**Background**

Our group's plants handle hollow bars, plastic panels and flanged pipes by forklift and by hand. Our automation team wants one standard robot cell for these lines: an overhead gantry for stacking frames, a six-axis arm that handles pipes from above, and a second six-axis arm that travels along the floor. We will build 20 a year.

**Goals**

- The gantry carries 120 kg: a 20 kg frame with 100 kg of goods. It serves four EUR pallets in one row, takes frames from stacks two high and passes over a full stack. One transfer along the row takes at most 12 s.
- The overhead arm carries 60 kg at the middle of its grip and works along 2 m of the line. Its pipes are 1150 mm long, 320 mm across the barrel, and weigh 42 kg.
- The floor arm carries 60 kg at its tool flange and travels 5 m. Its wrist reaches 3 m from the track's centre line, at heights from 0.5 to 2 m.
- No load may drop if power or air fails.

**Constraints**

- Frames measure 1240 x 840 x 420 mm, with a slot 460 wide and 28 high under each short side.
- Tool flanges follow ISO 9409-1-100-6-M8.
- Standing parts and pallets fit 12.5 x 4.5 m. Nothing rises above 5.3 m.
- The slab is 220 mm thick and uneven by up to 15 mm. No new foundations; at most 12 t, goods included.
- Supplies are 400 V three-phase and 6 bar air. Control cabinet and fence come separately; the cell must suit ISO 10218.
- Build cost: at most €400,000, without cabinet and fence.
- The maker is a welding and machining shop. Its saw takes 6 m, and the router that machines its large housings cuts no iron.

---

## What the loads ask for

The lowest frame on a pallet has its slot's roof at 172 mm. To pass over a stack 984 high, the fingers must rise more than 840. The four pallets stand over 2810 of beam. Estimated masses for sizing:

- Lift: ram with rails 310 kg, gripper 140, load 120; together 570 kg, or 5.6 kN.
- Gantry carriage with all of that: 1240 kg.
- Overhead arm, carriage and load: 1200 kg.

## One beam, two carriages, one floor track

| Choice | Taken | Alternative | Why it loses |
|---|---|---|---|
| Overhead layout | gantry and arm on one beam, with a stop between them | a beam for each | two more supports, standing in the line |
| Gantry axes | along and up | a cross axis too | the pallets stand in one row |
| Beam | box 400 x 420 x 10 | 400 H-section | both carriages hang on one side; the box's torsion constant is 6.4e8 mm⁴, the H-section's about 3.6e6 |
| Lift | one rigid ram | telescope | the ram peaks at 4.77 m with its buffer crushed, so a second stage gains nothing |
| Linear gearbox | right-angle worm | in-line | the floor arm's shoulder sweeps about 430 above its carriage; motor and plug take 295, leaving 135 for reducer, coupling and cable bend |
| Guides | flat bar and roller blocks | bought profile rails | 40 m of guide is needed, and the cost aim favours bar that the shop machines itself |

The stop gives each carriage its own stretch. The price is that neither can stand in for the other.

## A beam loaded from the side

The beam is 10.17 m long and the saw takes 6 m, so two 5085 lengths meet in a full V weld on a backing frame. With both carriages taken at mid-span, which the stop prevents, sag is 23,900 N x 9145³ / (48 x 210,000 x 4.43e8) = 4.1 mm. A 12 mm finger in a 28 mm slot has 16 to spare. Stress on the full section is about 40 MPa, so stiffness sets the size.

The column stands behind the beam and its foot leans out under it. With its own weight, half the beam, the whole gantry and the outstretched overhead arm's share on the column, the load falls an estimated 200 mm in front of the beam's axis; the front feet stand at 340. At the other end a portal with legs 1840 apart takes the tilting moment. The beam's front stays clear, and carriages slide on from the column end.

Thirty hollow M36 jackscrews level the cell. An M20 anchor, bonded 170 deep, passes through each. The column's two front pads then average about 16 kN, or 2.7 MPa on the concrete; the one on the beam's side of the column carries more.

## Four linear axes from one kit

Rail, rack, roller block and gearbox housing are common to all four axes. The housing is symmetrical, so the worm can lie on either hand.

| Axis | Motor, ratio | Rated force | Top speed |
|---|---|---|---|
| Gantry, track | 21 N·m, 8:1 | 21 x 8 x 0.88 / 0.04 = 3.7 kN | 2.1 m/s |
| Overhead arm | 36 N·m, 8:1 | 6.3 kN | 2.1 m/s |
| Lift | 36 N·m, 10:1 | 36 x 10 x 0.86 / 0.04 = 7.7 kN | 1.7 m/s |

Lifting at 1.5 m/s² needs 570 x 11.3 = 6.4 kN. The motor can sustain that to about 1 m/s; faster lifting draws on its short-time torque. At rated force the pinion's tooth stress is 7740 / (37 x 4 x 0.32) = 163 MPa. Its front bearing sits in the gearbox nose, 52 behind the teeth's middle.

The floor carriage is the hard case for the rollers. With arm and load (697 kg) taken 2 m off centre, two blocks share 19.6 kN. With the weight's own share, a roller sees about 13 kN of its 29, or 15 with the arm out toward a corner of the carriage.

A loaded gantry at full speed carries ½ x 1240 x 2.09² = 2.7 kJ; one buffer takes 3.0. That is too little if the motor still pushes: its 3.7 kN over the 100 mm stroke adds 0.37 kJ, and its rotor's energy comes on top. Before release the gantry needs a lower top speed: 1.5 m/s leaves 1.6 kJ for both. A pair of buffers like the arm carriage's would stand 30 mm further out, and take the travel that the first pallet needs. Two-channel limit switches act before the buffers.

## Ram and frame gripper

The ram is an aluminium extrusion: 20,300 mm² x 2640 mm weighs 145 kg. Its back, 20 mm thick and thicker toward the corners, takes the rack and rail threads directly. A steel tube with 8 mm walls and welded seats would add about 110 kg to the lift.

Fingers enter the slots with 3 mm each side and reach 53 under the frame. The frame therefore rests on steel and does not hang by friction. Each jaw runs on two profile rails and is pulled in by an air cylinder with 1.68 kN. Without air only friction would keep it in, so each cylinder has a rod lock: the valve's supply air holds it open, and when that fails a spring shuts it, to hold 2.0 kN. Locks and longer rods add 3 kg to the lift's 570.

## Two arms that share a wrist

Elbow, forearm and swing housing are the same castings on both arms, so 20 cells use 40 of each. Bases, turrets, links and spacers differ; link and spacer measure 1050 and 50 overhead, 1350 and 660 on the floor. The large castings are aluminium, because the router cuts no iron and a lighter arm leaves more torque for the load.

| Axis, worst posture | Rated torque | 60 kg takes | Left for the arm itself |
|---|---|---|---|
| Floor A2, level | 36 x 210 x 0.8 = 6.05 kN·m | 1.75 | 4.3 |
| Overhead A1, stretched along the beam | 21 x 260 x 0.8 = 4.37 kN·m | 1.40 | 3.0 |
| Overhead A5, tool level | 4 x 120 x 0.8 = 384 N·m | 318 | 66 |

The last row is tight: gripper and wrist need an estimated 55 N·m. The 42 kg pipe takes only 223.

The pipe gripper closes with 1350 N a jaw. Its pads slope 20° from square, so it holds 2 x 1350 x tan 20° = 980 N along its axis without friction; 60 kg weighs 590 N.

At each reducer a pilot centres the link and a diamond pin clocks it. A second round fit could not absorb scatter in the hole distance. Pins are pressed into the links on the bench, which keeps the press force out of the reducer bearings.

## Making twenty a year

| Pieces | Material | Process and what it asks |
|---|---|---|
| Column, portal, stand, jaws | S235; jaw fingers S355 | sawn tube and cut plate, welded |
| Beam tubes, track members | S355 | sawn in halves, welded |
| Rail and rack seats | S235 | welded on, then milled and tapped in line, with a shoulder |
| Rails, racks | C45 | sawn, racks toothed, drilled, induction-hardened, ground; racks end in a tooth gap for gauging |
| Carriage plates | S355 | flame-cut, ground both faces, bored |
| Roller blocks | S355 | milled, reamed in a jig |
| Gearbox housing | A356 | sand-cast with draft, seats milled |
| Arm bases, turrets, links, elbows, forearms | A356 | sand-cast, T6, seats milled; 4 mm stock |
| Pinion shaft | 16MnCr5 | turned, hobbed, case-hardened, ground |
| Ram | 6063-T6 | extruded; back and ends milled |
| Crossbar | 6061-T6 | plasma-cut, both faces milled |
| Trays, channels | DC01 | laser-cut, folded |
| Belt covers | PA12 | powder-sintered |

Motors, reducers, worm sets, bearings, rollers, cylinders, chains and buffers are bought.

## Cables and hoses

Sixteen motor leads plug into one shelf in the column's terminal box, so no 400 V terminal lies open. The overhead carriages' lines climb inside the column and run through the beam to two trays above its back, one for each carriage's chain. A third chain feeds the gripper through the hollow ram, and a fourth lies between the track rails. The overhead arm's harness unplugs at its carriage, the floor arm's at its base.

## Assembly and service

1. Lower the weldments onto their pads, level and anchor them.
2. Fit the column head and portal top, then the beam.
3. Screw the beam's and the track's rails and racks against their shoulders.
4. Slide on the arm carriage, then the ram carriage with its ram and lift drive; fit stops and the other drives.
5. Build each arm outward from its base, then wire and master it.

For work under the ram, an M20 screw through the carriage locks it.

## Check against the brief

| Target | Verdict |
|---|---|
| Gantry 120 kg | met: 5.6 kN of 7.7 |
| Four pallets, two high, over a stack | met: about 200 mm clear; at the first pallet only about 20 mm of travel remains before the switch, so that pallet needs a floor stop, which the model lacks |
| Transfer in 12 s | about 8 s at 1 m/s and 1.5 m/s²; to be tested |
| Overhead arm 60 kg | to be tested: A5 has almost nothing spare with the tool level, 384 - 318 - 55 = 11 N·m. Before release gripper and wrist must be weighed, and the gripper shortened if they need over 66; the arm's own moment on A1 has to be set against the 3.0 kN·m left |
| Overhead travel 2 m | met: 2.4 m |
| Floor arm 60 kg | to be tested at full stretch, once the arm's own moment is worked out from its masses and lies within A2's remaining 4.3 kN·m |
| Floor travel 5 m, reach 3 m | met: 5.65 m; 3.4 m at the worst height |
| Loads held | on power loss, brakes close, the frame valve holds the jaws shut while air lasts, and a spring shuts the pipe gripper; without air, met by the frame jaws, whose rod locks hold 2.0 kN each against the 1.68 kN that the pads can push back; missed by the pipe gripper, as its spring's force is not settled. Before release a gripper has to be found or built whose spring alone gives at least 590 / (2 x tan 20°) = 810 N a jaw, and more for braking, and which is no longer or heavier than now, as A5 has hardly any torque left for it; the model lacks a spring sized for that force |
| Frames, tool flanges | met: fingers 454 across and 12 thick in slots of 460 x 28; six M8 on a 100 circle, with a 63 H7 recess |
| 12.5 x 4.5 x 5.3 m | footprint met: 11.2 x 3.7 m; height met by the gantry, 4.8 m, by the upright overhead arm without a pipe, 5.1 m, and with one, 5.2 m: held askew at full height a pipe would reach about 5.4 m, so the controller must keep A5 0.2 m below its full height while the gripper holds one; that limit isn't set yet |
| Slab uneven by 15 mm | met: at least 23 mm, levelled from the lowest spot |
| 220 mm slab, no new foundations | not shown: the anchors leave 50 mm below them, but the highest pad load and anchor pull have to be worked out for the slab's concrete class, which the buyer has to give |
| 12 t | met by estimate: 10.4 t with goods |
| 400 V, 6 bar | met: the drives are fed with 400 V three-phase at 100 A, and the grippers' forces are those at 6 bar |
| ISO 10218 | to be assessed with cabinet and fence |
| €400,000 | not costed: quotes for the bought parts and a count of shop hours are due before release; the common axis kit, shared arm castings and bar-made guides serve it |

design.py (build123d, millimetres) builds the pieces and their assembly, and ends with product, the parts list, where each made piece names the folder of its shop programs. Part 1 of 6:

FILE: design.py
"""Gantry robot cell: a two-axis gantry and a six-axis arm on one beam, and a second arm on a floor track.

X runs across the beam, Y along it from the column to the portal, Z up.
"""

import functools
import math
from bisect import bisect
from contextlib import contextmanager
from itertools import accumulate
from types import SimpleNamespace as Sizes

from build123d import *


# ---------------------------------------------------------------- materials and finishes
S235, S355, C45, SHEET = "mild steel S235", "structural steel S355", "steel C45", "steel DC01"
ALUMINIUM, CAST_ALUMINIUM = "aluminium 6061-T6", "aluminium A356"
GREY, RED, WHITE, BLACK, DARK = "#d0d0cc paint", "#9e2229 paint", "#ebebe7 paint", "#1c1c1c paint", "#484848 paint"

# ---------------------------------------------------------------- screws: ISO 261 pitches, ISO 273 holes, ISO 4762 heads; class 12.9, set with threadlocker
PITCH = {3: 0.5, 4: 0.7, 5: 0.8, 6: 1, 8: 1.25, 10: 1.5, 12: 1.75, 16: 2, 20: 2.5}
CLEAR = {3: 3.4, 4: 4.5, 5: 5.5, 6: 6.6, 8: 9, 10: 11, 12: 13.5, 16: 17.5, 20: 22}
HEAD = {3: 5.5, 4: 7, 5: 8.5, 6: 10, 8: 13, 10: 16, 12: 18, 16: 24, 20: 30}
SOCKET = {3: 2.5, 4: 3, 5: 4, 6: 5, 8: 6, 10: 8, 12: 10, 16: 14, 20: 17}
FIT = 0.06  # play of a pilot in its bore, taken off the pilot
WASHER = {8: (8.4, 16, 1.6), 10: (10.5, 20, 2), 16: (17, 30, 3), 20: (21, 37, 3)}  # ISO 7089
DOWEL_L = {6: 16, 8: 20, 16: 50}  # ISO 8734 and diamond pins; each stands one diameter out of the piece that it is pressed into
JOINT_DOWEL_L, DOWEL_ROOM = {**DOWEL_L, 16: 35}, 0.5  # at the reducers each is shut in between two blind holes, with this room at either end
DIAMOND_LAND, DIAMOND_FLANK, DIAMOND_PRESS = {6: 1, 8: 1.5, 16: 2}, 30, 0.02  # a diamond pin's two lands; the angle of its flanks; its p6 shank over the hole
EARTH_LUG_T, EARTH_LUG_L = 1, 22

# ---------------------------------------------------------------- levelling feet
PAD_D, PAD_T = 90, 12
JACK_M, JACK_PITCH, JACK_AF, JACK_SHANK, JACK_HEAD = 36, 2, 50, 110, 22
ANCHOR_M, ANCHOR_L = 20, 180

# ---------------------------------------------------------------- column and portal
POST, POST_WALL = 350, 8  # square tube of column and portal
FLANGE, FLANGE_T, FLANGE_BOLTS, FLANGE_BORE = 480, 20, 210, 240
COLUMN_X, COLUMN_FLANGE_Z = -400, 1770
BASE_X, BASE_Y, BASE_Z, BASE_T, BASE_JACK_IN = (-865, 390), 460, 55, 30, 55
PYRAMID_X, PYRAMID_Y, PYRAMID_CORNER, PYRAMID_TOP, PYRAMID_T = (-650, 350), 415, 100, 1125, 6
SHAFT_FOOT_Z = 1050  # the shaft reaches into the pyramid
HEAD_Z, HEAD_T, HEAD_Y, HEAD_HALF, HEAD_WALL_TOP = 2350, 25, (-215, 720), 195, 2870
HEAD_RIBS_Y, HEAD_LUGS_Y, HEAD_LUG_X = (-170, 260, 520), (-130, 270, 620), -150
HEAD_BOLTS = [(y, z) for y in (-100, 130, 390, 650) for z in (2470, 2730)]
BOX, BOX_X, BOX_Z, BOX_GAP = (300, 600, 150), -420, 1410, 15  # terminal box: wide, high, deep; its middle; stand-off
BOX_SCREWS = (115, 265)
COLUMN_CABLE_D, COLUMN_CABLE_Z, HEAD_CABLE = 110, 1600, (-360, 20)  # cable ways
COLUMN_EARTH_X, BEAM_EARTH, TRACK_EARTH = -330, (-120, 2440), (-100, 0)  # earth screws
LEVELLING_BOSS_T = 25
PORTAL_Y, PORTAL_LEGS_X, PORTAL_FLANGE_Z, PORTAL_TOP = 9845, (-685, 1155), 1450, 2290
FOOT, FOOT_T, FOOT_Z, FOOT_JACKS = 520, 30, 40, 212
SADDLE_L, SADDLE_T, SADDLE_BOLTS, BEAM_FOOT_W = 540, 50, (238, 85), 250
SADDLE_W = POST - 2 * POST_WALL  # reaches both side walls of the portal's tube

# ---------------------------------------------------------------- beam and cable tray
BEAM_W, BEAM_H, BEAM_WALL, BEAM_R = 400, 420, 10, 15
BEAM_Y, BEAM_HALF, BEAM_Z = -185, 5085, 2600  # two lengths welded end to end, as the saw takes 6 m
SPLICE_BEVEL, SPLICE_ROOT, BACKING_T = 35, 1, 40  # the two lengths meet in a full V weld on a backing frame, ground flush
BEAM_TOP, BEAM_PAD_T = BEAM_Z + BEAM_H / 2, 25
CAP_T, CAP_SCREWS = 3, (170, 180)
BRACKETS_Y = (760, 2184, 3200, 4256, 5170, 6490, 7782, 9090)
BRACKET_T, BRACKET_SCREWS_X, BRACKET_LIP = 6, (-165, -65), 28
TRAY_Y, TRAY_L, TRAY_W, TRAY_H, TRAY_T, TRAY_Z = -240, 2420, 210, 70, 2.5, 3060
TRAYS_X, TRAY_SCREW = (-345, -130), 86
TRAY_RISERS, RISER_D = (2300, 6320), 110  # where the cables leave the beam for the two trays

# ---------------------------------------------------------------- rails, racks and roller blocks, alike on all four linear axes
MODULE, RACK_TEETH, PINION_TEETH, BACKLASH = 4, 155, 20, 0.2
TOOTH_PITCH, PINION_R = math.pi * MODULE, MODULE * PINION_TEETH / 2
SEGMENT, SEGMENT_HOLES = RACK_TEETH * TOOTH_PITCH, 20
HOLE_PITCH = SEGMENT / SEGMENT_HOLES
RAIL_W, RAIL_T, RAIL_SCREW, OVERHANG = 100, 25, 65, 45  # distances count from the rail's outer edge
RACK_W, RACK_H, RACK_BACK, RACK_SCREW = 40, 45, 135, 152
RACK_END = 0.4  # a rack ends in a tooth gap, this far short of its middle, so that a gauge can set the pitch across the joint
PITCH_LINE = RACK_BACK + RACK_H - MODULE
SEAT_T, SEAT_EDGE, SEAT_WIDE, SEAT_NARROW = 20, 50, 120, 60
SEAT_RIDGE = 5  # what is left standing when the seats are milled on the weldment; rail and rack lie against it
ROLLER_D, ROLLER_W, ROLLER_STUD, ROLLER_PLAY, ROLLER_X = 52, 24, 20, 0.05, 35  # stud roller NUKRE 52
ROLLER_COLLAR, ROLLER_COLLAR_L, ROLLER_THROW = 24, 18, 1  # its eccentric sets the rollers' play and the pinion's backlash
BLOCK_L, BLOCK_Y, BLOCK_Z = 160, (2, 95), (-75, 75)
BLOCK_SCREWS = [(x, y) for x in (-67, 67) for y in (17, 80)]
WIPER_T, WIPER_SCREWS = 18, [(40, -40), (40, 15)]
PLATE_Z, PLATE_T = BLOCK_Z[1], 40  # the carriage plate over the rails' face
PLATE_TOP = PLATE_Z + PLATE_T
BEAM_GAUGE, BEAM_RAIL_Y, BEAM_SEGMENTS = 510, -95, 5
STOP_T, STOP_HOLES = 120, (5, 53, 98)  # each stop shares the screws of these rail holes and the next
BUFFER_D, BUFFER_L, BUFFER_STROKE, BUFFER_Z = 80, 160, 100, PLATE_Z + PLATE_T / 2  # one takes a loaded carriage at full speed
# Each axis has a limit switch, which meets a flag 7 to 25 before either buffer; the first flag is also its reference mark
FLAG_T, FLAG_END, SWITCH_LINE, SWITCH_GAP, SWITCH_M = 12, 44, 92, 4, 18
SWITCHES = {"gantry": 1710, "lift": 2275, "overhead": 7900, "track": 7940}
BEAM_FLAGS, RAM_FLAGS, TRACK_FLAGS = (15, 48, 56, 83), (1, 14), (15, 75)  # holes of the rail that has no rack, shared as for the stops

# ---------------------------------------------------------------- worm drive, alike on all four linear axes
WORM_CENTRES = 90
TRAVEL_WORM, LIFT_WORM = Sizes(ratio=8, efficiency=0.88), Sizes(ratio=10, efficiency=0.86)
DRIVE_FLANGE_T, GEARBOX_DEPTH, GEARBOX_X, GEARBOX_Y = 40, 200, 130, (-125, 155)
GEARBOX_MID = DRIVE_FLANGE_T + GEARBOX_DEPTH / 2
GEARBOX_BORE, GEARBOX_SCREWS, DRIVE_SCREWS = 170, (92, 92), (162, 60)
COVER_D, COVER_T, COVER_PCD, COVER_SPIGOT = 212, 12, 192, 30
NOSE_D, NOSE_L, SEAL_D, SEAL_BORE, OUTPUT_D = 120, 92, 65, 85, 50
PINION_BEARING, OUTPUT_BEARING, SHOULDER_R = (55, 100, 22.75), (50, 90, 22), 1.6  # the first lies in the nose, close behind the pinion
PINION_SEAT, OUTPUT_SEAT, SHIM_T = PINION_BEARING[0] + 0.02, OUTPUT_D + 0.02, 1  # m6 under the bearings; shims set their preload
RING_CORD, RING_CHAMFER = 2.5, 3.4  # each cover squeezes its O-ring into a chamfer by 20%
PORT_X, PORT_Y, PORTS_Z, COVER_PORT = 119, -25, (-30, 54), (66, 0)  # oil ports, M16x1.5: in the motor's wall, in the far wall, in the rear cover
GEARBOX_RIBS, RIB_PITCH, RIB_H = 5, 45, 10
WORM_BEARING, WORM_PCD, NECK_D, NECK_L = (30, 62, 16), 100, 124, 80
WHEEL_W, WHEEL_KEY_L, MOTOR_PLATE_T, FELT_BORE = 70, 63, 25, 96
FELT_TEETH = {"gantry": 48, "lift": -19, "overhead": -20, "track": 16}  # from the drive to the felt pinion, which stands where it can be drawn out

# ---------------------------------------------------------------- servo motors, each with brake and absolute encoder
# Each gives its rated torque up to its rated speed, and its rated power from there to MOTOR_RPM; more only for the seconds of a move.
LARGE_MOTOR = Sizes(square=190, length=335, pcd=215, m=12, spigot=180, shaft=32, shaft_l=58, nm=36, rpm=2000, kg=34, kw=7.5, plug=35)
MEDIUM_MOTOR = Sizes(square=142, length=260, pcd=165, m=10, spigot=130, shaft=32, shaft_l=58, nm=21, rpm=2000, kg=18, kw=4.4, plug=35)
SMALL_MOTOR = Sizes(square=115, length=200, pcd=130, m=8, spigot=110, shaft=24, shaft_l=50, nm=7, rpm=3000, kg=8, kw=2.2, plug=35)
WRIST_MOTOR = Sizes(square=80, length=150, pcd=90, m=6, spigot=70, shaft=16, shaft_l=42, nm=4, rpm=3000, kg=3.6, kw=1.25, plug=0)
MOTOR_RPM, MOTOR_PEAK, MOTOR_FLANGE_T = 4000, 2.5, 12

# ---------------------------------------------------------------- gantry: ram carriage, ram and gripper
RAM_Y, RAM_X, RAM_W, RAM_D, RAM_Z, RAM_L = 1340, 610, 280, 300, 1930, 2640
RAM_GAUGE, RAM_RAIL_Z, RAM_RAIL_EXTRA, RAM_RACK_Z = RAM_W + 2 * OVERHANG, 1950, 6, 2500
RAM_PORTS, RAM_LIFT, RAM_CABLE = (118, 108), 50, (104, 1970)
Y_BLOCKS, Z_BLOCKS, Y_PINION, Z_PINION = (990, 1970), (2120, 3190), 1010, 3150
RAM_CARRIAGE_Y, RAM_CARRIAGE_Z, RAM_CARRIAGE_HALF = (870, 2060), (2030, 3335), 360
LOCK, LOCK_STEP, LOCK_BLOCK = (2240, -40), 500, (100, 60, 95)  # the service lock, in height and from the ram's middle; its holes in the ram
CROSSBAR_L, CROSSBAR_T, JAW_STROKE = 1600, 40, 100
JAW_RAIL_X, JAW_RAIL_L, JAW_RAIL_Y, JAW_SLIDER_X, JAW_GUIDE_H = 420, 360, 95, (580, 700), 36  # profile rail, size 25, with two carriages
JAW_PLATE_X, JAW_PLATE_T, JAW_LEG_X, JAW_TUBE, JAW_LEG_L, JAW_BAR_L = (487, 890), 15, 840, 80, 570, 700
FINGER_TIP, FINGER_Y, FINGER_W, FINGER_T = 660, 172, 110, 12  # the fingers fill a frame's slot to 3 each side
JAW_CLOSING, HEEL_W, HEEL_H = 98, 60, 50  # the heels' pads meet the frame 2 before the cylinders' stroke ends
CYLINDER_X, CYLINDER_L, CYLINDER_Z, ROD_LOCK_L = 60, 221, -88, 80  # ISO 15552, 63 x 100, with a rod lock on its front

# ---------------------------------------------------------------- arm carriage and floor track
RED_BASE, ARM_CARRIAGE_Y, ARM_BLOCKS, ARM_PINION, ARM_CARRIAGE_HALF = (8610, 2630), (7770, 9200), (7890, 9080), 8090, 365
TRACK_X, TRACK_Y, TRACK_HALF, TRACK_TOP, TRACK_GAUGE = -1740, 900, 4050, 400, 720
TRACK_RAIL_Y, TRACK_SEGMENTS = 1050, 4
MEMBER_W, MEMBER_H, MEMBER_WALL, TIE = 120, 300, 6, 100
MEMBER_Z = TRACK_TOP - RAIL_T - SEAT_T - MEMBER_H
TRACK_FEET_Y, TRACK_FOOT_Z = [1154 + 1227 * k for k in range(7)], 60
CHANNEL_Y, CHANNEL_W, CHANNEL_H, CHANNEL_SCREW = 1080, 350, 170, 160
BASE_PAD_T, DOUBLER_T = 12, 12
WHITE_BASE_Y, FLOOR_CARRIAGE_Y, FLOOR_BLOCKS, FLOOR_PINION, FLOOR_CARRIAGE_HALF = 7150, (6680, 8030), (6790, 7820), 7730, 490

# ---------------------------------------------------------------- cable chains: wide, high, bend radius, fixed run, moving run
BEAM_CHAIN = Sizes(w=155, h=58, r=210, fixed=1581, moving=285)
RAM_CHAIN = Sizes(w=140, h=50, r=80, fixed=1210, moving=220)
FLOOR_CHAIN = Sizes(w=290, h=70, r=305, fixed=2918, moving=995)
RAM_CHAIN_AT, FLOOR_CHAIN_Y, CHAIN_ARM_T = (620, 1690, 4380), 8980, 10

# ---------------------------------------------------------------- connectors: thread in the panel, thread for the plug, flange; how far they reach behind the panel and before it
HYBRID, SIGNAL = Sizes(panel=25, m=23, d=30, back=30, front=70), Sizes(panel=16, m=12, d=20, back=20, front=50)
PANEL_PITCH, SOCKET_PITCH = 1.5, 36
ARM_SOCKETS = [(-95 + 60 * k, z) for k in range(5) for z in (3188, 3232)][:9]  # in the long chain arm: seven motors, air and valve

# ---------------------------------------------------------------- arms
# Reducers: flange, pilot and output diameters; output face to flange, flange, output face to back; case and output screws.
A1_GEAR = Sizes(d=520, pilot=450, out=430, step=30, flange=40, back=150, case=(12, 485, 12), spigot=130, bore=100, offset=140, pin=16, ratio=260)
A2_GEAR = Sizes(d=395, pilot=340, out=310, step=25, flange=30, back=170, case=(12, 368, 12), drive=(16, 230, 10), spigot=100, pin=16, ratio=210)
A3_GEAR = Sizes(d=295, pilot=246, out=225, step=20, flange=25, back=140, case=(10, 272, 12), drive=(16, 165, 8), spigot=80, pin=16, ratio=190)
A4_GEAR = Sizes(d=250, pilot=210, out=190, step=15, flange=20, back=90, case=(8, 232, 8), drive=(10, 140, 8), spigot=80, bore=56, offset=65, pin=8, ratio=96)
A5_GEAR = Sizes(d=180, pilot=146, out=130, step=12, flange=15, back=65, case=(6, 165, 8), drive=(8, 84, 8), spigot=40, pin=8, ratio=120)
A6_GEAR = Sizes(d=150, pilot=118, out=100, step=10, flange=14, back=65, case=(5, 136, 8), drive=(6, 80, 8), spigot=40, pin=6, ratio=80)
A1_SCREWS = [(190, side * angle) for angle in (55, 76, 97, 118, 139) for side in (-1, 1)] + [(160, angle) for angle in (158, 180, 202)]  # radius, and angle from the motor
A1_PIN, TURRET_FLANGE_T, RED_TABLE_T, SPOT_D, SPOT_STOCK = (100, 180), 35, 42, 32, 3
RED_ARM = Sizes(base_h=155, shoulder=(0, 265), link=1050, link_h=180, spacer=50, link_angle=163, forearm_angle=232, bend=39, motor_angle=-90, a2=(-10, 190), a3=(-135, 135))
WHITE_ARM = Sizes(base_h=270, shoulder=(800, 295), link=1350, link_h=220, spacer=660, link_angle=72, forearm_angle=-4, bend=0, motor_angle=180, a2=(-70, 130), a3=(-120, 150))
# A1 to A3 each carry a round buffer, which meets a lug OVERRUN degrees past either end of the range.
A1_RANGE, OVERRUN, ARM_BUFFER_D, ARM_BUFFER_H, ARM_BUFFER_FLOOR, LUG_W = 170, 2, 56, 26, 6, 44
A1_BUFFER_R, A2_BUFFER_R, A3_BUFFER_R = 295, 250, 205
MARK_D, MARK_DEPTH = 5, 6  # a hole each side of every arm joint takes the mastering gauge where the two line up
SHOULDER_OUT, SHOULDER_D, LINK_GAP = 180, 436, 10  # A2's output face from A1; the barrel; gap between links
RED_FEET = [(x, y) for x in (-432, 432) for y in (-110, 110)] + [(x, y) for x in (-170, 170) for y in (-338, 338)]
WHITE_FEET = [(x * a, y * b) for x in (-1, 1) for y in (-1, 1) for a, b in ((352, 245), (245, 352))]
RED_PINS, WHITE_PINS = [(-432, 0), (432, 0)], [(-298, -298), (298, 298)]
ELBOW_MID, ELBOW_BACK, ELBOW_OUT, ELBOW_BOX_Y = 138, -150, 290, -115
FOREARM_L, FOREARM_D, FOREARM_PCD, FOREARM_ANGLES, FOREARM_PIN = 450, 262, 236, (15, -25, -65, 165, 205, 245), 270
CHEEK_Z, SWING_HALF, BELT_CENTRES, PULLEY_D, PULLEY_Z = (86, 135), 80, 215, 50.93, 150  # pulleys 5M, 32 teeth
A6_OUT, TOOL_FACE = 189, 215
STOCK, DRAFT = 4, 0.03  # machining stock on castings; their draft as a slope
# Lofted bodies, a row at each turn of the outline: along, across from and to, in the pull from and to, fullness, parting.
WHITE_TURRET_ROWS = [(-330, -400, -85, -200, 200, 3, 0), (-200, -420, -60, -236, 236, 3, 0), (-100, -430, -50, -252, 252, 3.2, 0), (100, -430, -50, -252, 252, 3.2, 0),
                     (300, -450, -55, -205, 250, 3.2, 0), (500, -485, -85, -150, 238, 3.2, 0), (800, -495, -95, -118, 222, 3.5, 0)]
RED_LINK_ROWS = [(0, -165, 165, 8, 172, 7, 90), (220, -152, 152, 8, 172, 8, 90), (800, -140, 140, 8, 172, 8, 90), (1050, -140, 140, 8, 172, 7, 90)]
WHITE_LINK_ROWS = [(0, -190, 190, 14, 206, 3.5, 110), (260, -178, 178, 40, 210, 3, 110), (620, -140, 140, 46, 210, 2.8, 110), (1050, -135, 135, 24, 208, 3, 110), (1350, -150, 150, 12, 206, 3.5, 110)]
ELBOW_ROWS = [(-135, -205, 205, 18, 258, 5, 138), (-60, -222, 222, 10, 266, 5, 138), (40, -205, 205, 10, 266, 4.5, 138), (140, -150, 150, 12, 264, 3, 138), (225, -126, 126, 14, 262, 2.2, 138)]
FOREARM_ROWS = [(8, -100, 100, -100, 100, 2, 0), (80, -104, 104, -102, 102, 2.1, 0), (190, -104, 116, -102, 102, 2.6, 0), (308, -92, 116, -92, 92, 3, 0)]
CHEEK_ROWS = [(225, 78, 138, -72, 72, 6, 0), (330, 90, 138, -74, 74, 6, 0), (450, 90, 138, -84, 84, 6, 0)]

# ---------------------------------------------------------------- stand, tube, pallets and bins
STAND_X, STAND_Y, STAND_LEGS, STAND_Z, STAND_LEG_TOP = 430, (6480, 7180), 170, 35, 600
WORK_D, WORK_FLANGE, WORK_BORE, WORK_Y, WORK_L, WORK_Z = 320, 400, 270, 6300, 1150, 800
WORK_WALL = 6  # of the pipe between its flanges
PALLET, BIN, BIN_WALL_IN, BIN_SLOT = (1200, 800, 144), (1240, 840, 420), 5, (460, 28)
BIN_FLOOR = 45
WORK_WAY, WORK_LIFT, FRAME_LIFT = 50, 300, 400  # the tube leaves its cradles at this slope; how far it and a frame are lifted
TALL_BINS, LOW_BINS, BARE_PALLET = [(RAM_X, 1210 + 935 * k) for k in range(3)], [(-1690, 110), (-580, 4960)], (RAM_X, 4020)


# ================================================================ features
FEATURES = []  # what the piece in hand was given, for the shop's programs
HERE = Location()


def frame(origin=(0, 0, 0), x=(1, 0, 0), z=(0, 0, 1)):
    return Plane(origin, x_dir=x, z_dir=z).location


ALONG_X = frame(x=(0, 1, 0), z=(1, 0, 0))  # patterns on it are (y, z)
ALONG_Y = frame(x=(0, 0, 1), z=(0, 1, 0))  # patterns on it are (z, x)
FLIP = Rot(180, 0, 0)
CENTRE = [(0, 0)]


def point(on, x=0, y=0, z=0):
    return (on * Pos(x, y, z)).position


def heading(on, x=0, y=0, z=1):
    return point(on, x, y, z) - point(on)


def polar(r, angle, centre=(0, 0)):
    return centre[0] + r * math.cos(math.radians(angle)), centre[1] + r * math.sin(math.radians(angle))


def circle_of(pcd, count, centre=(0, 0)):
    return [polar(pcd / 2, 360 * (k + 0.5) / count, centre) for k in range(count)]


def corners(x, y, centre=(0, 0)):
    return [(centre[0] + a * x, centre[1] + b * y) for a, b in ((-1, -1), (1, -1), (1, 1), (-1, 1))]


def shape(points, holes=(), radius=0):
    """A sketch through corners (x, y) or (x, y, radius), less round holes (x, y, d)."""
    with BuildSketch() as sketch:
        Polygon(*[p[:2] for p in points], align=None)
        for p in points:
            if r := p[2] if len(p) > 2 else radius:
                fillet(sketch.vertices().sort_by_distance((p[0], p[1], 0))[0], r)
        for x, y, d in holes:
            with Locations((x, y)):
                Circle(d / 2, mode=Mode.SUBTRACT)
    face = sketch.face()
    return face if face.normal_at().Z > 0 else -face


def disc(d, holes=()):
    with BuildSketch() as sketch:
        Circle(d / 2)
        for x, y, hole in holes:
            with Locations((x, y)):
                Circle(hole / 2, mode=Mode.SUBTRACT)
    return sketch.face()


def spun(profile, on=HERE):
    """The solid of a profile of (r, z) or (r, z, radius) about the z of on."""
    with BuildPart() as part:
        revolve(Plane.XZ * shape(profile), Axis.Z)
    return on * part.part.solid()


def rod(d, z0, z1, pattern=CENTRE, on=HERE, mode=Mode.ADD):
    with Locations(*[on * Pos(x, y, (z0 + z1) / 2) for x, y in pattern]):
        Cylinder(d / 2, abs(z1 - z0), mode=mode)


def block(x, y, z, mode=Mode.ADD):
    with Locations((sum(x) / 2, sum(y) / 2, sum(z) / 2)):
        Box(abs(x[1] - x[0]), abs(y[1] - y[0]), abs(z[1] - z[0]), mode=mode)


def prism(sketch, z0, z1, on=HERE, mode=Mode.ADD):
    extrude(on * Pos(0, 0, z0) * sketch, z1 - z0, dir=heading(on), mode=mode)


def note(kind, **sizes):
    FEATURES.append(Sizes(kind=kind, **sizes))


def sunk(kind, pattern, z0, z1, on, **sizes):
    for x, y in pattern:
        note(kind, at=point(on, x, y, z0), along=heading(on, z=math.copysign(1, z1 - z0)), depth=abs(z1 - z0), **sizes)


def drill(pattern, d, z0, z1, on=HERE, ream=False, blind=False):
    """Drilled holes that enter at z0 and end at z1."""
    rod(d, z0, z1, pattern, on, Mode.SUBTRACT)
    sunk("hole", pattern, z0, z1, on, d=d, ream=ream, thread=None, blind=blind)


def tap(pattern, m, z0, z1, on=HERE, through=False, pitch=None):
    """Threads from z0 to z1; a blind one is drilled three pitches deeper."""
    pitch = pitch or PITCH[m]
    core = round(m - pitch + 0.01, 1)
    end = z1 if through else z1 + math.copysign(3 * pitch, z1 - z0)
    rod(m, z0, z1, pattern, on, Mode.SUBTRACT)
    if not through:
        rod(core, z1, end, pattern, on, Mode.SUBTRACT)
    sunk("hole", pattern, z0, end, on, d=core, ream=False, thread=Sizes(m=m, pitch=pitch, length=abs(z1 - z0)), blind=not through)


def seat(d, z0, z1, pattern=CENTRE, on=HERE, lead=0):
    """A milled face, bore or counterbore from z0 down to its floor at z1; lead chamfers its mouth."""
    rod(d, z0, z1, pattern, on, Mode.SUBTRACT)
    if lead:
        mouth = [(0, z0), (d / 2 + lead, z0), (d / 2 - lead, z0 + math.copysign(2 * lead, z1 - z0)), (0, z0 + math.copysign(2 * lead, z1 - z0))]
        add([spun(mouth, on * Pos(x, y)) for x, y in pattern], mode=Mode.SUBTRACT)
    sunk("seat", pattern, z0, z1, on, d=d, lead=lead)


def spot(pattern, z0, z1):
    """Flat-bottomed spot faces for M16 washers, where no end mill reaches."""
    rod(SPOT_D, z0, z1, pattern, mode=Mode.SUBTRACT)
    sunk("spot", pattern, z0, z1, HERE, d=SPOT_D)


def ledge(length, edge, shoulder, z0, z1):
    """A step milled along x, from a bar's edge in to a shoulder."""
    block((0, length), (edge, shoulder), (z0, z1), Mode.SUBTRACT)
    sunk("ledge", [(0, shoulder)], z0, z1, HERE, length=length, wide=edge - shoulder)


def mark(r, z, angle, on=HERE):
    """A mastering hole in a rim of radius r."""
    drill([(0, z)], MARK_D, r + 4, r - MARK_DEPTH, on * Rot(0, 0, angle) * ALONG_X, blind=True)


def stud(m, z0, z1, on=HERE, pitch=None):
    """An outside thread from z0 to z1."""
    rod(m, z0, z1, on=on)
    sunk("stud", CENTRE, z0, z1, on, thread=Sizes(m=m, pitch=pitch or PITCH[m], length=abs(z1 - z0)))


def plate(sketch, t):
    """A blank cut from plate, lying on z = 0."""
    prism(sketch, 0, t)
    note("blank", sketch=sketch, t=t, flanges=())


def folded(points, t, flanges, holes=(), windows=()):
    """Sheet on z = 0 with square flanges (edge, height, 1 up or -1 down); the outline runs anticlockwise, and the inner radius is t."""
    sketch = shape(points, holes).cut(*windows).face() if windows else shape(points, holes)
    prism(sketch, 0, t)
    edges = []
    for k, height, way in flanges:
        a, b = Vector(*points[k][:2]), Vector(*points[(k + 1) % len(points)][:2])
        out = (b - a).normalized().cross(Vector(0, 0, 1))
        lift = (lambda v: v) if way > 0 else (lambda v: t - v)
        leg = shape([(0, lift(0)), (2 * t, lift(0)), (2 * t, lift(height)), (t, lift(height)), (t, lift(2 * t)), (0, lift(2 * t))])
        bend = Pos(0, lift(2 * t)) * disc(4 * t, [(0, 0, 2 * t)])
        section = (leg & bend) + shape([(t, lift(2 * t)), (2 * t, lift(2 * t)), (2 * t, lift(height)), (t, lift(height))])
        prism(section, 0, (b - a).length, frame(b, out, (a - b).normalized()))
        edges.append(Sizes(a=a, b=b, out=out, height=height, way=way))
    note("blank", sketch=sketch, t=t, flanges=edges)


def tube(w, h, wall, length, r=None, mitres=(0, 0)):
    """A length of rectangular tube from z = 0; mitres lean its ends across w."""
    r, spare = r or 2 * wall, w * any(mitres)
    with BuildSketch() as section:
        RectangleRounded(w, h, r)
        RectangleRounded(w - 2 * wall, h - 2 * wall, r - wall, mode=Mode.SUBTRACT)
    prism(section.face(), -spare, length + spare)
    if any(mitres):
        for z, mitre, keep in ((0, mitres[0], Keep.TOP), (length, mitres[1], Keep.BOTTOM)):
            split(bisect_by=Plane((0, 0, z), z_dir=(-math.tan(math.radians(mitre)), 0, 1)), keep=keep)
    note("sawn", axis="Z", centre=(0, 0, 0), section={"type": "box", "w": w, "h": h, "wall": wall, "r": r}, length=length, mitres=mitres)


def bar(length, y, z):
    """A length of flat bar from x = 0."""
    block((0, length), y, z)
    note("sawn", axis="X", centre=(0, sum(y) / 2, sum(z) / 2), section={"type": "rect", "w": y[1] - y[0], "h": z[1] - z[0]}, length=length, mitres=(0, 0))


def turned(outside, inside=()):
    """A piece turned about z; both profiles are (d, z), and rise in z; outside, a shoulder's foot may be (d, z, radius)."""
    bore = [(d / 2, z) for d, z in inside[::-1]] or [(0, outside[-1][1]), (0, outside[0][1])]
    revolve(Plane.XZ * shape([(d / 2, *rest) for d, *rest in outside] + bore), Axis.Z)
    note("turned", outside=list(outside), inside=list(inside))


def hub(outside, inside, on=HERE):
    """A round part of a casting and its cored hollow, each as (d, z) or (d, z, corner radius), rising in z."""
    solid = lambda rows: spun([(0, rows[0][1]), *[(d / 2, *rest) for d, *rest in rows], (0, rows[-1][1])], on)
    return Sizes(on=on, outside=outside, inside=inside, body=solid(outside), room=solid(inside))


def casting(hubs, bodies=(), rooms=()):
    """The raw casting: bodies and hubs, less what the core takes out."""
    for solid in [*bodies, *[h.body for h in hubs]]:
        add(solid)
    for solid in [*rooms, *[h.room for h in hubs]]:
        add(solid, mode=Mode.SUBTRACT)
    note("casting", hubs=hubs, bodies=list(bodies), rooms=list(rooms))


def lug(w, h, length, on):
    """A cast lug of w x h at its tip, with draft toward its root on z = 0."""
    ends = [on * Pos(0, 0, z) * shape(corners(w / 2 + DRAFT * (length - z), h / 2 + DRAFT * (length - z)), radius=3) for z in (0, length)]
    return Solid.make_loft([end.outer_wire() for end in ends], ruled=True)


def drafted(solid, x, on=HERE):
    """Gives draft to the solid's flat end at x, from the parting, which is the z = 0 of on."""
    way, far = math.copysign(1, x), 400
    wedge = shape([(0, x - way), (far, x - way * (1 + DRAFT * far)), (far, x + way), (-far, x + way), (-far, x - way * (1 + DRAFT * far))])
    return solid.cut(Solid.extrude(on * ALONG_Y * Pos(0, 0, -far) * wedge, heading(on, 0, 2 * far, 0))).solid()


def gear(teeth, backlash):
    """The outline of an involute spur gear of 20 degrees, with a tooth on +x."""
    r = MODULE * teeth / 2
    base, tip, root = r * math.cos(math.radians(20)), r + MODULE, r - 1.25 * MODULE
    involute = lambda at: math.tan(a := math.acos(min(base / at, 1))) - a
    half = lambda at: math.degrees((TOOTH_PITCH / 2 - backlash) / (2 * r) + involute(r) - involute(at))
    radii = [base + (tip - base) * k / 5 for k in range(6)]
    corner = TOOTH_PITCH / 4 + (r - root) * math.tan(math.radians(20))
    foot = [(math.hypot(x, root), math.degrees((corner + x) / r - math.atan(x / root))) for x in (0, MODULE, 2 * MODULE)] + [(base, half(base))]  # the hob's trochoid
    with BuildSketch() as sketch:
        with BuildLine():
            for k in range(teeth):
                a, step = 360 * k / teeth, 360 / teeth
                for side in (-1, 1):
                    Spline(*[polar(at, a + side * angle) for at, angle in foot])
                    Spline(*[polar(at, a + side * half(at)) for at in radii])
                ThreePointArc(polar(tip, a - half(tip)), polar(tip, a), polar(tip, a + half(tip)))
                ThreePointArc(polar(root, a + foot[0][1]), polar(root, a + step / 2), polar(root, a + step - foot[0][1]))
        make_face()
    return sketch.face()


KEYS = {16: (5, 2), 24: (8, 3), 32: (10, 3), 50: (14, 3.5)}  # DIN 6885: width, and height over the shaft


def key(d, z0, z1, on=HERE, mode=Mode.ADD):
    """The key that comes in a bought shaft, or its keyway, on +x."""
    w, high = KEYS[d]
    cut = mode == Mode.SUBTRACT
    prism(shape(corners((high + 3) / 2 + 0.2 * cut, w / 2 + 0.01 * cut, (d / 2 + (high - 3) / 2, 0))), z0, z1, on, mode)


# ================================================================ lofted bodies
def section(x, y0, y1, z0, z1, n, mid, slope, side):
    """The outline across X at x: y0 to y1 wide at height mid, z0 to z1 high. n: 2 an ellipse, 3 full, 6 nearly square; (above, below) if they differ. Both halves lean in from mid by slope, the draft."""
    y, half, edges = (y0 + y1) / 2, (y1 - y0) / 2, []
    for high, power in zip((z1 - mid, z0 - mid), n if isinstance(n, tuple) else (n, n)):
        if abs(high) < 1e-6:
            edges.append(Edge.make_line((x, y1, mid), (x, y0, mid)))
            continue
        lean = min(slope * abs(high), 0.6 * half)
        turns = [k * math.pi / 400 for k in range(401)]
        rise = [abs(math.sin(t)) ** (2 / power) if 0 < k < 400 else 0 for k, t in enumerate(turns)]
        fine = [Vector(x, y + (half - lean * r) * math.copysign(abs(math.cos(t)) ** (2 / power), math.cos(t)), mid + high * r) for t, r in zip(turns, rise)]
        run = [0, *accumulate((b - a).length for a, b in zip(fine, fine[1:]))]
        spots = [(bisect(run, s := run[-1] * k / 12) - 1, s) for k in range(1, 12)]
        points = [fine[0], *(fine[i] + (fine[i + 1] - fine[i]) * ((s - run[i]) / (run[i + 1] - run[i])) for i, s in spots), fine[-1]]
        ways = [Vector(0, -lean, way * high).normalized() * (run[-1] / 12) for way in (1, -1)]
        edges.append(Edge.make_spline(points, ways, parameters=list(range(13)), scale=False))
    return Wire([edges[side < 0], Edge.make_line((x, y0, mid), (x, y1, mid))] if side else edges)


def rounded(s, depth, how):
    """Rows that close the end s over depth: a "dome", a barrel about "y" or "z" (which narrows at its tip, for draft), or "flat" with an edge of that radius."""
    x, y0, y1, z0, z1, n, mid = s
    y, out = (y0 + y1) / 2, []
    for f in (0.12, 0.2, 0.3, 0.4, 0.5, 0.6, 0.7, 0.8, 0.87, 0.93, 0.97, 0.99, 1):
        fy, fz = {"dome": (f, f), "y": (1, f), "z": (f, 1 - (1 - f) ** 4 * 1.3), "flat": (1, 1)}[how]
        edge = abs(depth) * (1 - f) * (how == "flat")
        out.append((x + depth * (1 - math.sqrt(1 - f * f)), y + (y0 - y) * fy + edge, y + (y1 - y) * fy - edge, mid + (z0 - mid) * fz + edge, mid + (z1 - mid) * fz - edge, n, mid))
    return out


def even(rows):
    """Rows at even steps, on curves that pass through the given ones and never overshoot them: a loft through uneven sections bulges."""
    flat = [(*r[:5], *(r[5] if isinstance(r[5], tuple) else (r[5], r[5])), r[6]) for r in rows]
    steps = [math.hypot(b[0] - a[0], max(abs(v - u) for u, v in zip(a[1:5], b[1:5]))) for a, b in zip(flat, flat[1:])]
    rates = [[(v - u) / h for u, v in zip(a, b)] for a, b, h in zip(flat, flat[1:], steps)]
    slopes = [rates[0], *([2 * p * q / (p + q) if p * q > 0 else 0 for p, q in zip(a, b)] for a, b in zip(rates, rates[1:])), rates[-1]]
    out, count = [], min(max(round(sum(steps) / 15), 20), 40)
    for i in range(count):
        s, k = i * sum(steps) / (count - 1), 0
        while k < len(steps) - 1 and s > steps[k]:
            s, k = s - steps[k], k + 1
        t, h = s / steps[k], steps[k]
        r = [(1 + 2 * t) * (1 - t) ** 2 * a + t * (1 - t) ** 2 * h * p + t * t * (3 - 2 * t) * b + t * t * (t - 1) * h * q for a, b, p, q in zip(flat[k], flat[k + 1], slopes[k], slopes[k + 1])]
        out.append((*r[:5], (r[5], r[6]), r[7]))
    return out


def laid(rows, wall, start, end, past):
    rows = [(*r[:5], r[5] if len(r) > 5 else 2.5, r[6] if len(r) > 6 else (r[3] + r[4]) / 2) for r in rows]
    if wall:
        slope = lambda k, i: (rows[min(k + 1, len(rows) - 1)][i] - rows[max(k - 1, 0)][i]) / (rows[min(k + 1, len(rows) - 1)][0] - rows[max(k - 1, 0)][0])
        rows = [(r[0], *(r[i] + wall * math.hypot(1, slope(k, i)) * (1 if i % 2 else -1) for i in range(1, 5)), *r[5:]) for k, r in enumerate(rows)]
    for way, how in ((1, start), (-1, end)):
        first, rest = (rows[0], rows[1:]) if way > 0 else (rows[-1], rows[-2::-1])
        first = (first[0] + way * (wall if how else -past * bool(wall)), *first[1:])
        rows = ((rounded(first, way * max(how[0] - wall, 1), how[1]) if how else [first]) + rest)[::way]
    return even(rows)


def body(rows, wall=0.0, start=None, end=None, side=0, past=1.0, draft=1.5, at=Plane.XY):
    """A smooth solid along X through rows (x, y0, y1, z0, z1, n, mid); n and mid may be left off; mid = z0 (a flat bottom) is for solid bodies with square or dome ends only.
    start, end: (depth, "dome", "y", "z" or "flat") closes that end inside the first or last x, round or with an edge radius, and the next row lies further in than depth; None cuts it square and leaves it open.
    With wall: the room inside, which runs past an open end. side: 1 or -1 gives only what lies above or below mid; a room then reaches 1 past it, so that a half shell is the one less the other. at: where X, Y and Z lie."""
    rows = [(*r[:6], r[6] - side * bool(wall)) for r in laid(rows, wall, start, end, past)]
    near = [(rows[max(k - 1, 0)], rows[min(k + 1, len(rows) - 1)]) for k in range(len(rows))]
    steep = [min(math.hypot(1, max(abs(b[1] - a[1]), abs(b[2] - a[2])) / (b[0] - a[0])), 4) for a, b in near]
    return Solid.make_loft([at * section(*r, math.tan(math.radians(draft)) * s, side) for r, s in zip(rows, steep)])


def cored(rows, wall, start=None, at=Plane.XY):
    """The room inside a large body, as a staved core box gives it: straight runs between sections of twenty sides, which stand closer in a dome to keep its wall even."""
    rows, wires, close = laid(rows, wall, start, None, 1), [], 9 * bool(start)
    for x, y0, y1, z0, z1, (n, _), mid in [*rows[:close], *rows[close:-3:3], rows[-1]]:
        full = lambda v: math.copysign(abs(v) ** (2 / n), v)
        staves = [(full(u), full(v)) for u, v in circle_of(2, 20)]
        wires.append(at * Wire.make_polygon([(x, (y0 + y1 + u * (y1 - y0)) / 2, mid + v * (z1 - mid if v > 0 else mid - z0)) for u, v in staves]))
    return Solid.make_loft(wires, ruled=True)

# ================================================================ the list of pieces
PIECES = {}


def piece(name, material=None, finish=None, folder=None, **entry):
    """Names the piece that a function builds: made of a material, or bought."""
    def register(build):
        @functools.cache
        def make():
            FEATURES.clear()
            part = build()
            make.features = list(FEATURES)
            return part

        made = {} if "bought" in entry else {"folder": folder or name.lower().replace(" ", "_")}
        make.name = name
        make.entry = {**made, **({"material": material} if material else {}), **({"finish": finish} if finish else {}), **entry}
        PIECES[name] = make
        return make
    return register


def repainted(make, name, finish):
    """The same shape in another finish."""
    return piece(name, **{**make.entry, "finish": finish})(make)


# ================================================================ standard parts
@functools.cache
def screw(m, length):
    @piece(f"Screw M{m}x{length}", bought=f"ISO4762 M{m}x{length}")
    def make_screw():
        with BuildPart() as part:
            rod(HEAD[m], 0, m)
            rod(m, -length, 0)
            with BuildSketch(Plane.XY.offset(m)):
                RegularPolygon(SOCKET[m] / 2, 6, major_radius=False)
            extrude(amount=-0.55 * m, mode=Mode.SUBTRACT)
        return part.part
    return make_screw


def nut(m, across, high):
    with BuildPart() as part:
        with BuildSketch():
            RegularPolygon(across / 2, 6, major_radius=False)
            Circle(m / 2, mode=Mode.SUBTRACT)
        extrude(amount=high)
    return part.part


def ring(inner, outer, high):
    with BuildPart() as part:
        prism(disc(outer, [(0, 0, inner)]), 0, high)
    return part.part


@functools.cache
def washer(m):
    inner, outer, high = WASHER[m]
    return piece(f"Washer M{m}", "steel", "zinc steel", bought=f"hardened washer ISO7089 M{m}, {inner} x {outer} x {high}, 300 HV",
                 grams=round((outer ** 2 - inner ** 2) * high / 162, 1))(lambda: ring(*WASHER[m]))


@functools.cache
def dowel(d):
    length = DOWEL_L[d]

    @piece(f"Dowel {d}x{length}", "steel", "steel", bought=f"parallel pin ISO 8734, hardened, {d} m6 x {length}", grams=round(d * d * length / 162, 1))
    def make_dowel():
        with BuildPart() as part:
            turned([(d - 1, d - length), (d, d - length + 1.5), (d, d - 1), (d - 1, d)])
        return part.part
    return make_dowel


@functools.cache
def diamond_dowel(d, length):
    """Its head is relieved along x, and bears on two lands at +y and -y."""
    shank, head, land = d + DIAMOND_PRESS, d - FIT, DIAMOND_LAND[d]
    rise = math.sqrt(head ** 2 - land ** 2) / 2
    waist = land / 2 + rise * math.tan(math.radians(DIAMOND_FLANK))

    @piece(f"Diamond dowel {d}x{length}", "steel", "steel", bought=f"diamond locating pin, hardened, {d} p6 x {length}, head {head:g} x {d} with lands of {land:g}", grams=round(d * d * (length - 0.4 * d) / 162, 1))
    def make_diamond_dowel():
        with BuildPart() as part:
            turned([(d - 1, d - length), (shank, d - length + 1.5), (shank, 0), (head, 0), (head, d - 1), (d - 1, d)])
            relief = shape([(waist, 0), polar(0.6 * d, 90 + DIAMOND_FLANK, (waist, 0)), (d, d), (d, -d), polar(0.6 * d, -90 - DIAMOND_FLANK, (waist, 0))])
            for side in (0, 180):
                prism(relief, 0, d, Rot(0, 0, side), Mode.SUBTRACT)
        return part.part
    return make_diamond_dowel


def dowel_seats(pattern, d, z=0, on=HERE):
    """Blind holes that dowels are pressed into, under the face z."""
    drill(pattern, d, z, z + d - DOWEL_L[d] - 3, on, ream=True, blind=True)


@piece("Anchor nut", bought="ISO4032 M20")
def make_anchor_nut():
    return nut(20, 30, 18)


@piece("Anchor washer", bought="ISO7089 M20")
def make_anchor_washer():
    return ring(21, 37, 3)


@piece("Anchor", bought=f"ROD M{ANCHOR_M}x{ANCHOR_L}")
def make_anchor():
    """A bonded anchor; only what stands above the slab is drawn"""
    with BuildPart() as part:
        rod(ANCHOR_M, -ANCHOR_L, 0)
    return part.part


@piece("Roller nut", bought="ISO4035 M20x1.5")
def make_roller_nut():
    return nut(20, 30, 10)


make_roller_washer = piece("Roller washer", bought="ISO7089 M20")(make_anchor_washer)


@piece("Large washer", "steel", "zinc steel", bought="large or penny washer ISO7093 M6, 18 x 1.6, zinc steel", grams=3)
def make_large_washer():
    return ring(6.4, 18, 1.6)


@piece("Set screw", bought="ISO4026 M5x10")
def make_set_screw():
    with BuildPart() as part:
        turned([(3.8, -10), (5, -9.4), (5, 0)])
        with BuildSketch():
            RegularPolygon(1.25, 6, major_radius=False)
        extrude(amount=-3, mode=Mode.SUBTRACT)
    return part.part


@piece("Earth lug", "copper", "zinc steel", bought="crimp ring terminal M6, 6 mm2, bare", grams=3)
def make_earth_lug():
    """Its barrel points along +x."""
    with BuildPart() as part:
        rod(12, 0, EARTH_LUG_T)
        block((0, 12), (-3, 3), (0, EARTH_LUG_T))
        rod(6, 10, EARTH_LUG_L, [(0, 3.2)], ALONG_X)
        drill(CENTRE, 6.4, EARTH_LUG_T, 0)
    return part.part


@functools.cache
def grommet(hole, panel):
    """The panel's outer face is z = 0."""
    bore, lip = hole - 8, 2

    @piece(f"Grommet {hole}x{panel}", "rubber", "black rubber", bought=f"rubber grommet for a {hole} mm hole, {hole} x {bore}, {panel} mm panel", grams=round(hole * (panel + 7) / 70), flexible=True)
    def make_grommet():
        with BuildPart() as part:
            turned([(hole + 5, -panel - lip), (hole + 5, -panel), (hole, -panel), (hole, 0), (hole + 5, 0), (hole + 5, lip)], [(bore, -panel - lip), (bore, lip)])
        return part.part
    return make_grommet


def hole_plug(name, hole, head, high, finish):
    @piece(name, "TPE", finish, bought=f"ribbed blanking plug for a {hole} mm hole", grams=round(hole * hole / 110))
    def make_hole_plug():
        with BuildPart() as part:
            turned([(hole - 1, -10), (hole + 0.3, -8), (hole + 0.3, 0), (head, 0), (head, high - 2), (head - 4, high)])
            rod(hole - 6, -10, high - 3, mode=Mode.SUBTRACT)
        return part.part
    return make_hole_plug


make_roller_plug = hole_plug("Roller plug", 42, 47, 4, "#7c7c80 plastic")
make_crossbar_plug = hole_plug("Crossbar plug", 60, 72, 14, "#9e2229 plastic")
make_link_plug = hole_plug("Link plug", 25, 37, 10, "#383838 plastic")


def panel_socket(kind, quick_lock=False):
    """Screws into a panel whose face is z = 0; its contacts are left out"""
    with BuildPart() as part:
        rod(kind.panel - 3, -kind.back, -12)
        stud(kind.panel, 0, -12, pitch=PANEL_PITCH)
        rod(kind.d, 0, 4)
        if quick_lock:
            rod(kind.m, 4, 18)
        else:
            stud(kind.m, 18, 4, pitch=1)
    return part.part


def cable_plug(kind):
    """Drawn on its socket; nut and body as one"""
    with BuildPart() as part:
        turned([(kind.d - 2, 8), (kind.d - 2, 28), (kind.d - 5, 28), (kind.d - 5, kind.front - 12), (kind.d - 9, kind.front)])
        tap(CENTRE, kind.m, 8, 20, pitch=1)
    return part.part


@piece("Motor socket", "brass", "nickel", bought="keyed hybrid panel socket M23, screened, 630 V 30 A, with brake and encoder contacts, thread M25x1.5", grams=70)
def make_motor_socket():
    return panel_socket(HYBRID)


@piece("Supply socket", "brass", "nickel", bought="keyed hybrid panel socket size 23 with quick lock, screened, 630 V 30 A, with brake and encoder contacts, thread M25x1.5", grams=70)
def make_supply_socket():
    return panel_socket(HYBRID, quick_lock=True)


@piece("Motor plug", "brass", "#383838 paint", bought="keyed hybrid cable plug M23, screened, 630 V 30 A, with brake and encoder contacts", grams=130)
def make_motor_plug():
    return cable_plug(HYBRID)


@piece("Signal socket", "brass", "nickel", bought="keyed panel socket M12 A with strain relief, 8 pins, 30 V, 2 A, thread M16x1.5", grams=20)
def make_signal_socket():
    return panel_socket(SIGNAL)


@piece("Signal plug", "PA6", "#383838 plastic", bought="cable plug M12 A, 8 pins, 30 V, 2 A", grams=10)
def make_signal_plug():
    return cable_plug(SIGNAL)


@piece("Air coupling", "brass", "nickel", bought="push-in bulkhead coupling for hose 8, thread M16x1.5, 16 bar", grams=30)
def make_air_coupling():
    with BuildPart() as part:
        stud(SIGNAL.panel, 0, -SIGNAL.back, pitch=PANEL_PITCH)
        rod(SIGNAL.d, 0, 4)
        rod(14, 4, SIGNAL.back)
        rod(6, -SIGNAL.back, SIGNAL.back, mode=Mode.SUBTRACT)
    return part.part


@piece("Rod nut", bought="ISO4035 M16x1.5")
def make_rod_nut():
    return nut(16, 24, 8)


def bearing_ring(sizes, outer, corner=1):
    d, big, wide = sizes
    mid, gap = (d + big) / 2, 0.1 * outer
    race = [(mid - 4 + gap, 0), (mid - 4 + gap, wide / 4), (mid + 4 + gap, wide / 2), (mid - 4 + gap, wide * 3 / 4), (mid - 4 + gap, wide)]
    with BuildPart() as part:
        turned(*([[(big, 0), (big, wide)], race] if outer else [race, [(d + 2 * corner, 0), (d, corner), (d, wide)]]))
    return part.part

# ================================================================ levelling feet
@piece("Floor pad", S235, "zinc steel")
def make_floor_pad():
    with BuildPart() as part:
        plate(disc(PAD_D, [(0, 0, ANCHOR_M + 0.4)]), PAD_T)
    return part.part


@piece("Jackscrew", "free-cutting steel 11SMnPb30", "zinc steel")
def make_jackscrew():
    """Hollow, so that the anchor passes through it and holds it down on its pad."""
    top, bore = JACK_SHANK + JACK_HEAD, CLEAR[ANCHOR_M]
    with BuildPart() as part:
        turned([(JACK_M - 4, 0), (JACK_M, 2), (JACK_M, JACK_SHANK), (60, JACK_SHANK), (60, top - 3), (JACK_AF - 2, top)], [(bore, 0), (bore, top)])
        with BuildSketch():
            RegularPolygon(JACK_AF / 2, 6, major_radius=False)
        extrude(amount=top, mode=Mode.INTERSECT)
        sunk("stud", CENTRE, 0, JACK_SHANK - 6, HERE, thread=Sizes(m=JACK_M, pitch=JACK_PITCH, length=JACK_SHANK - 6))
    return part.part


@piece("Jack nut", "steel", "zinc steel", bought="thin hexagon nut ISO8675 M36x2, zinc steel", grams=225)
def make_jack_nut():
    """Jams the jackscrew in the foot plate's thread."""
    with BuildPart() as part:
        with BuildSketch():
            RegularPolygon(55 / 2, 6, major_radius=False)
        extrude(amount=18)
        jack_holes(CENTRE, 18)
    return part.part


def jack_holes(pattern, t):
    tap(pattern, JACK_M, t, 0, through=True, pitch=JACK_PITCH)


# ================================================================ column
BASE_JACKS = [(x, y * (BASE_Y - BASE_JACK_IN)) for x in (BASE_X[0] + BASE_JACK_IN, BASE_X[1] - BASE_JACK_IN + 5) for y in (-1, 1)]
FLANGE_HOLES = [(x * FLANGE_BOLTS, y * FLANGE_BOLTS) for x in (-1, 0, 1) for y in (-1, 0, 1) if x or y]
HEAD_WALL_X = -BEAM_W / 2 - BEAM_PAD_T - HEAD_T
BEAM_PAD_Z = (2430, 2770)


@piece("Base plate", S235, GREY)
def make_base_plate():
    with BuildPart() as part:
        plate(shape([(BASE_X[0], -BASE_Y), (BASE_X[1], -BASE_Y), (BASE_X[1], BASE_Y), (BASE_X[0], BASE_Y)], [(sum(PYRAMID_X) / 2, 0, 560)], 25), BASE_T)
        jack_holes(BASE_JACKS, BASE_T)
        tap([(BASE_T / 2, COLUMN_EARTH_X)], 6, BASE_Y, BASE_Y - 12, ALONG_Y)
    return part.part


def pyramid_face(k):
    """Where plate k of the eight lies, and its outline there; 0 is the front, and they count toward +y."""
    def octagon(x0, x1, y, c, z):
        return [Vector(a, b, z) for a, b in ((x1, c - y), (x1, y - c), (x1 - c, y), (x0 + c, y), (x0, y - c), (x0, c - y), (x0 + c, -y), (x1 - c, -y))]
    foot = octagon(*PYRAMID_X, PYRAMID_Y, PYRAMID_CORNER, BASE_Z + BASE_T)
    top = octagon(COLUMN_X - POST / 2, COLUMN_X + POST / 2, POST / 2, 9, PYRAMID_TOP)
    a, b, c, d = foot[k], foot[(k + 1) % 8], top[(k + 1) % 8], top[k]
    plane = Plane(a, x_dir=b - a, z_dir=(b - a).cross(d - a))
    return plane.location, [tuple(plane.to_local_coords(p))[:2] for p in (a, b, c, d)]


def pyramid_plate(k):
    with BuildPart() as part:
        plate(shape(pyramid_face(k)[1]), PYRAMID_T)
    return part.part


@piece("Pyramid front", S235, GREY)
def make_pyramid_front():
    return pyramid_plate(0)


@piece("Pyramid front corner", S235, GREY)
def make_pyramid_front_corner():
    return pyramid_plate(1)


@piece("Pyramid side", S235, GREY)
def make_pyramid_side():
    return pyramid_plate(2)


@piece("Pyramid back corner", S235, GREY)
def make_pyramid_back_corner():
    return pyramid_plate(3)


@piece("Pyramid back", S235, GREY)
def make_pyramid_back():
    return pyramid_plate(4)


@piece("Column shaft", S235, GREY)
def make_column_shaft():
    with BuildPart() as part:
        tube(POST, POST, POST_WALL, COLUMN_FLANGE_Z - FLANGE_T - SHAFT_FOOT_Z)
        box = (BOX_Z - SHAFT_FOOT_Z, BOX_X - COLUMN_X)
        tap(corners(BOX_SCREWS[1], BOX_SCREWS[0], box), 8, -POST / 2, POST_WALL - POST / 2, ALONG_Y, through=True)
        drill([(z - SHAFT_FOOT_Z, box[1]) for z in (COLUMN_CABLE_Z, 2 * BOX_Z - COLUMN_CABLE_Z)], COLUMN_CABLE_D, -POST / 2, POST_WALL - POST / 2, ALONG_Y)
    return part.part


@piece("Column neck", S235, GREY)
def make_column_neck():
    with BuildPart() as part:
        tube(POST, POST, POST_WALL, HEAD_Z - COLUMN_FLANGE_Z - FLANGE_T)
    return part.part


@piece("Flange", S235, GREY)
def make_flange():
    with BuildPart() as part:
        plate(shape(corners(FLANGE / 2, FLANGE / 2), [(0, 0, FLANGE_BORE)] + [(x, y, CLEAR[20]) for x, y in FLANGE_HOLES], 20), FLANGE_T)
    return part.part


@piece("Head plate", S235, GREY)
def make_head_plate():
    with BuildPart() as part:
        plate(shape(corners(HEAD_HALF, (HEAD_Y[1] - HEAD_Y[0]) / 2, (COLUMN_X, sum(HEAD_Y) / 2)), [(*HEAD_CABLE, 150)], 10), HEAD_T)
    return part.part


@piece("Head wall", S235, GREY)
def make_head_wall():
    """Drawn in the cell's y and z."""
    foot = HEAD_Z + HEAD_T
    with BuildPart() as part:
        plate(shape([(HEAD_Y[0] + 12, foot), (HEAD_Y[1] - 12, foot), (HEAD_Y[1] - 12, HEAD_WALL_TOP, 10), (HEAD_Y[0] + 12, HEAD_WALL_TOP, 10)], [(HEAD_CABLE[1], BEAM_Z, RISER_D)]), HEAD_T)
        drill(HEAD_BOLTS, CLEAR[20], HEAD_T, 0)
    return part.part


def rib(along, up, t, nose=15):
    """A corner rib with its square corner at the origin."""
    with BuildPart() as part:
        plate(shape([(0, 0), (along, 0), (along, nose), (nose, up), (0, up)]), t)
    return part.part


@piece("Head rib", S235, GREY)
def make_head_rib():
    return rib(150, 400, 15)


@piece("Head gusset", S235, GREY)
def make_head_gusset():
    return rib(330, 420, 15)


@piece("Levelling lug", S235, GREY)
def make_levelling_lug():
    """Reaches over the beam; its screw draws the beam up against a sleeve that is shimmed to height."""
    reach = HEAD_LUG_X - HEAD_WALL_X
    with BuildPart() as part:
        plate(shape([(0, -30), (reach + 30, -30, 25), (reach + 30, 30, 25), (0, 30)]), 20)
        drill([(reach, 0)], CLEAR[16], 20, 0)
    return part.part


@piece("Levelling sleeve", "steel", "zinc steel", bought="spacer sleeve 30 x 17.5 x 35", grams=130)
def make_levelling_sleeve():
    return ring(CLEAR[16], 30, HEAD_WALL_TOP - BEAM_TOP - LEVELLING_BOSS_T)


@piece("Levelling boss", S235, GREY)
def make_levelling_boss():
    with BuildPart() as part:
        plate(disc(44), LEVELLING_BOSS_T)
        tap(CENTRE, 16, LEVELLING_BOSS_T, 0, through=True)
    return part.part


# ================================================================ portal
PORTAL_AXIS_Z = PORTAL_TOP - POST / 2
PORTAL_SPAN = PORTAL_LEGS_X[1] - PORTAL_LEGS_X[0]


@piece("Portal foot", S235, GREY)
def make_portal_foot():
    with BuildPart() as part:
        plate(shape(corners(FOOT / 2, FOOT / 2), [(0, 0, FLANGE_BORE)], 25), FOOT_T)
        jack_holes(corners(FOOT_JACKS, FOOT_JACKS), FOOT_T)
    return part.part


@piece("Portal leg", S235, GREY)
def make_portal_leg():
    with BuildPart() as part:
        tube(POST, POST, POST_WALL, PORTAL_FLANGE_Z - FLANGE_T - FOOT_Z - FOOT_T)
    return part.part


@piece("Portal post", S235, GREY)
def make_portal_post():
    with BuildPart() as part:
        tube(POST, POST, POST_WALL, PORTAL_AXIS_Z - PORTAL_FLANGE_Z - FLANGE_T, mitres=(0, -45))
        for side in (-1, 1):
            drill([(70, -120), (70, 120)], 12, side * POST / 2, side * (POST / 2 - POST_WALL), ALONG_Y)
    return part.part


@piece("Portal top", S235, GREY)
def make_portal_top():
    with BuildPart() as part:
        tube(POST, POST, POST_WALL, PORTAL_SPAN, mitres=(-45, 45))
    return part.part


def saddle(wide, tapped):
    with BuildPart() as part:
        plate(shape(corners(SADDLE_L / 2, wide / 2), radius=15), SADDLE_T)
        if tapped:
            tap(corners(*SADDLE_BOLTS), 20, SADDLE_T, 0, through=True)
        else:
            drill(corners(*SADDLE_BOLTS), CLEAR[20], SADDLE_T, 0)
    return part.part


@piece("Portal saddle", S235, GREY)
def make_portal_saddle():
    return saddle(SADDLE_W, True)


@piece("Beam foot", S235, GREY)
def make_beam_foot():
    return saddle(BEAM_FOOT_W, False)
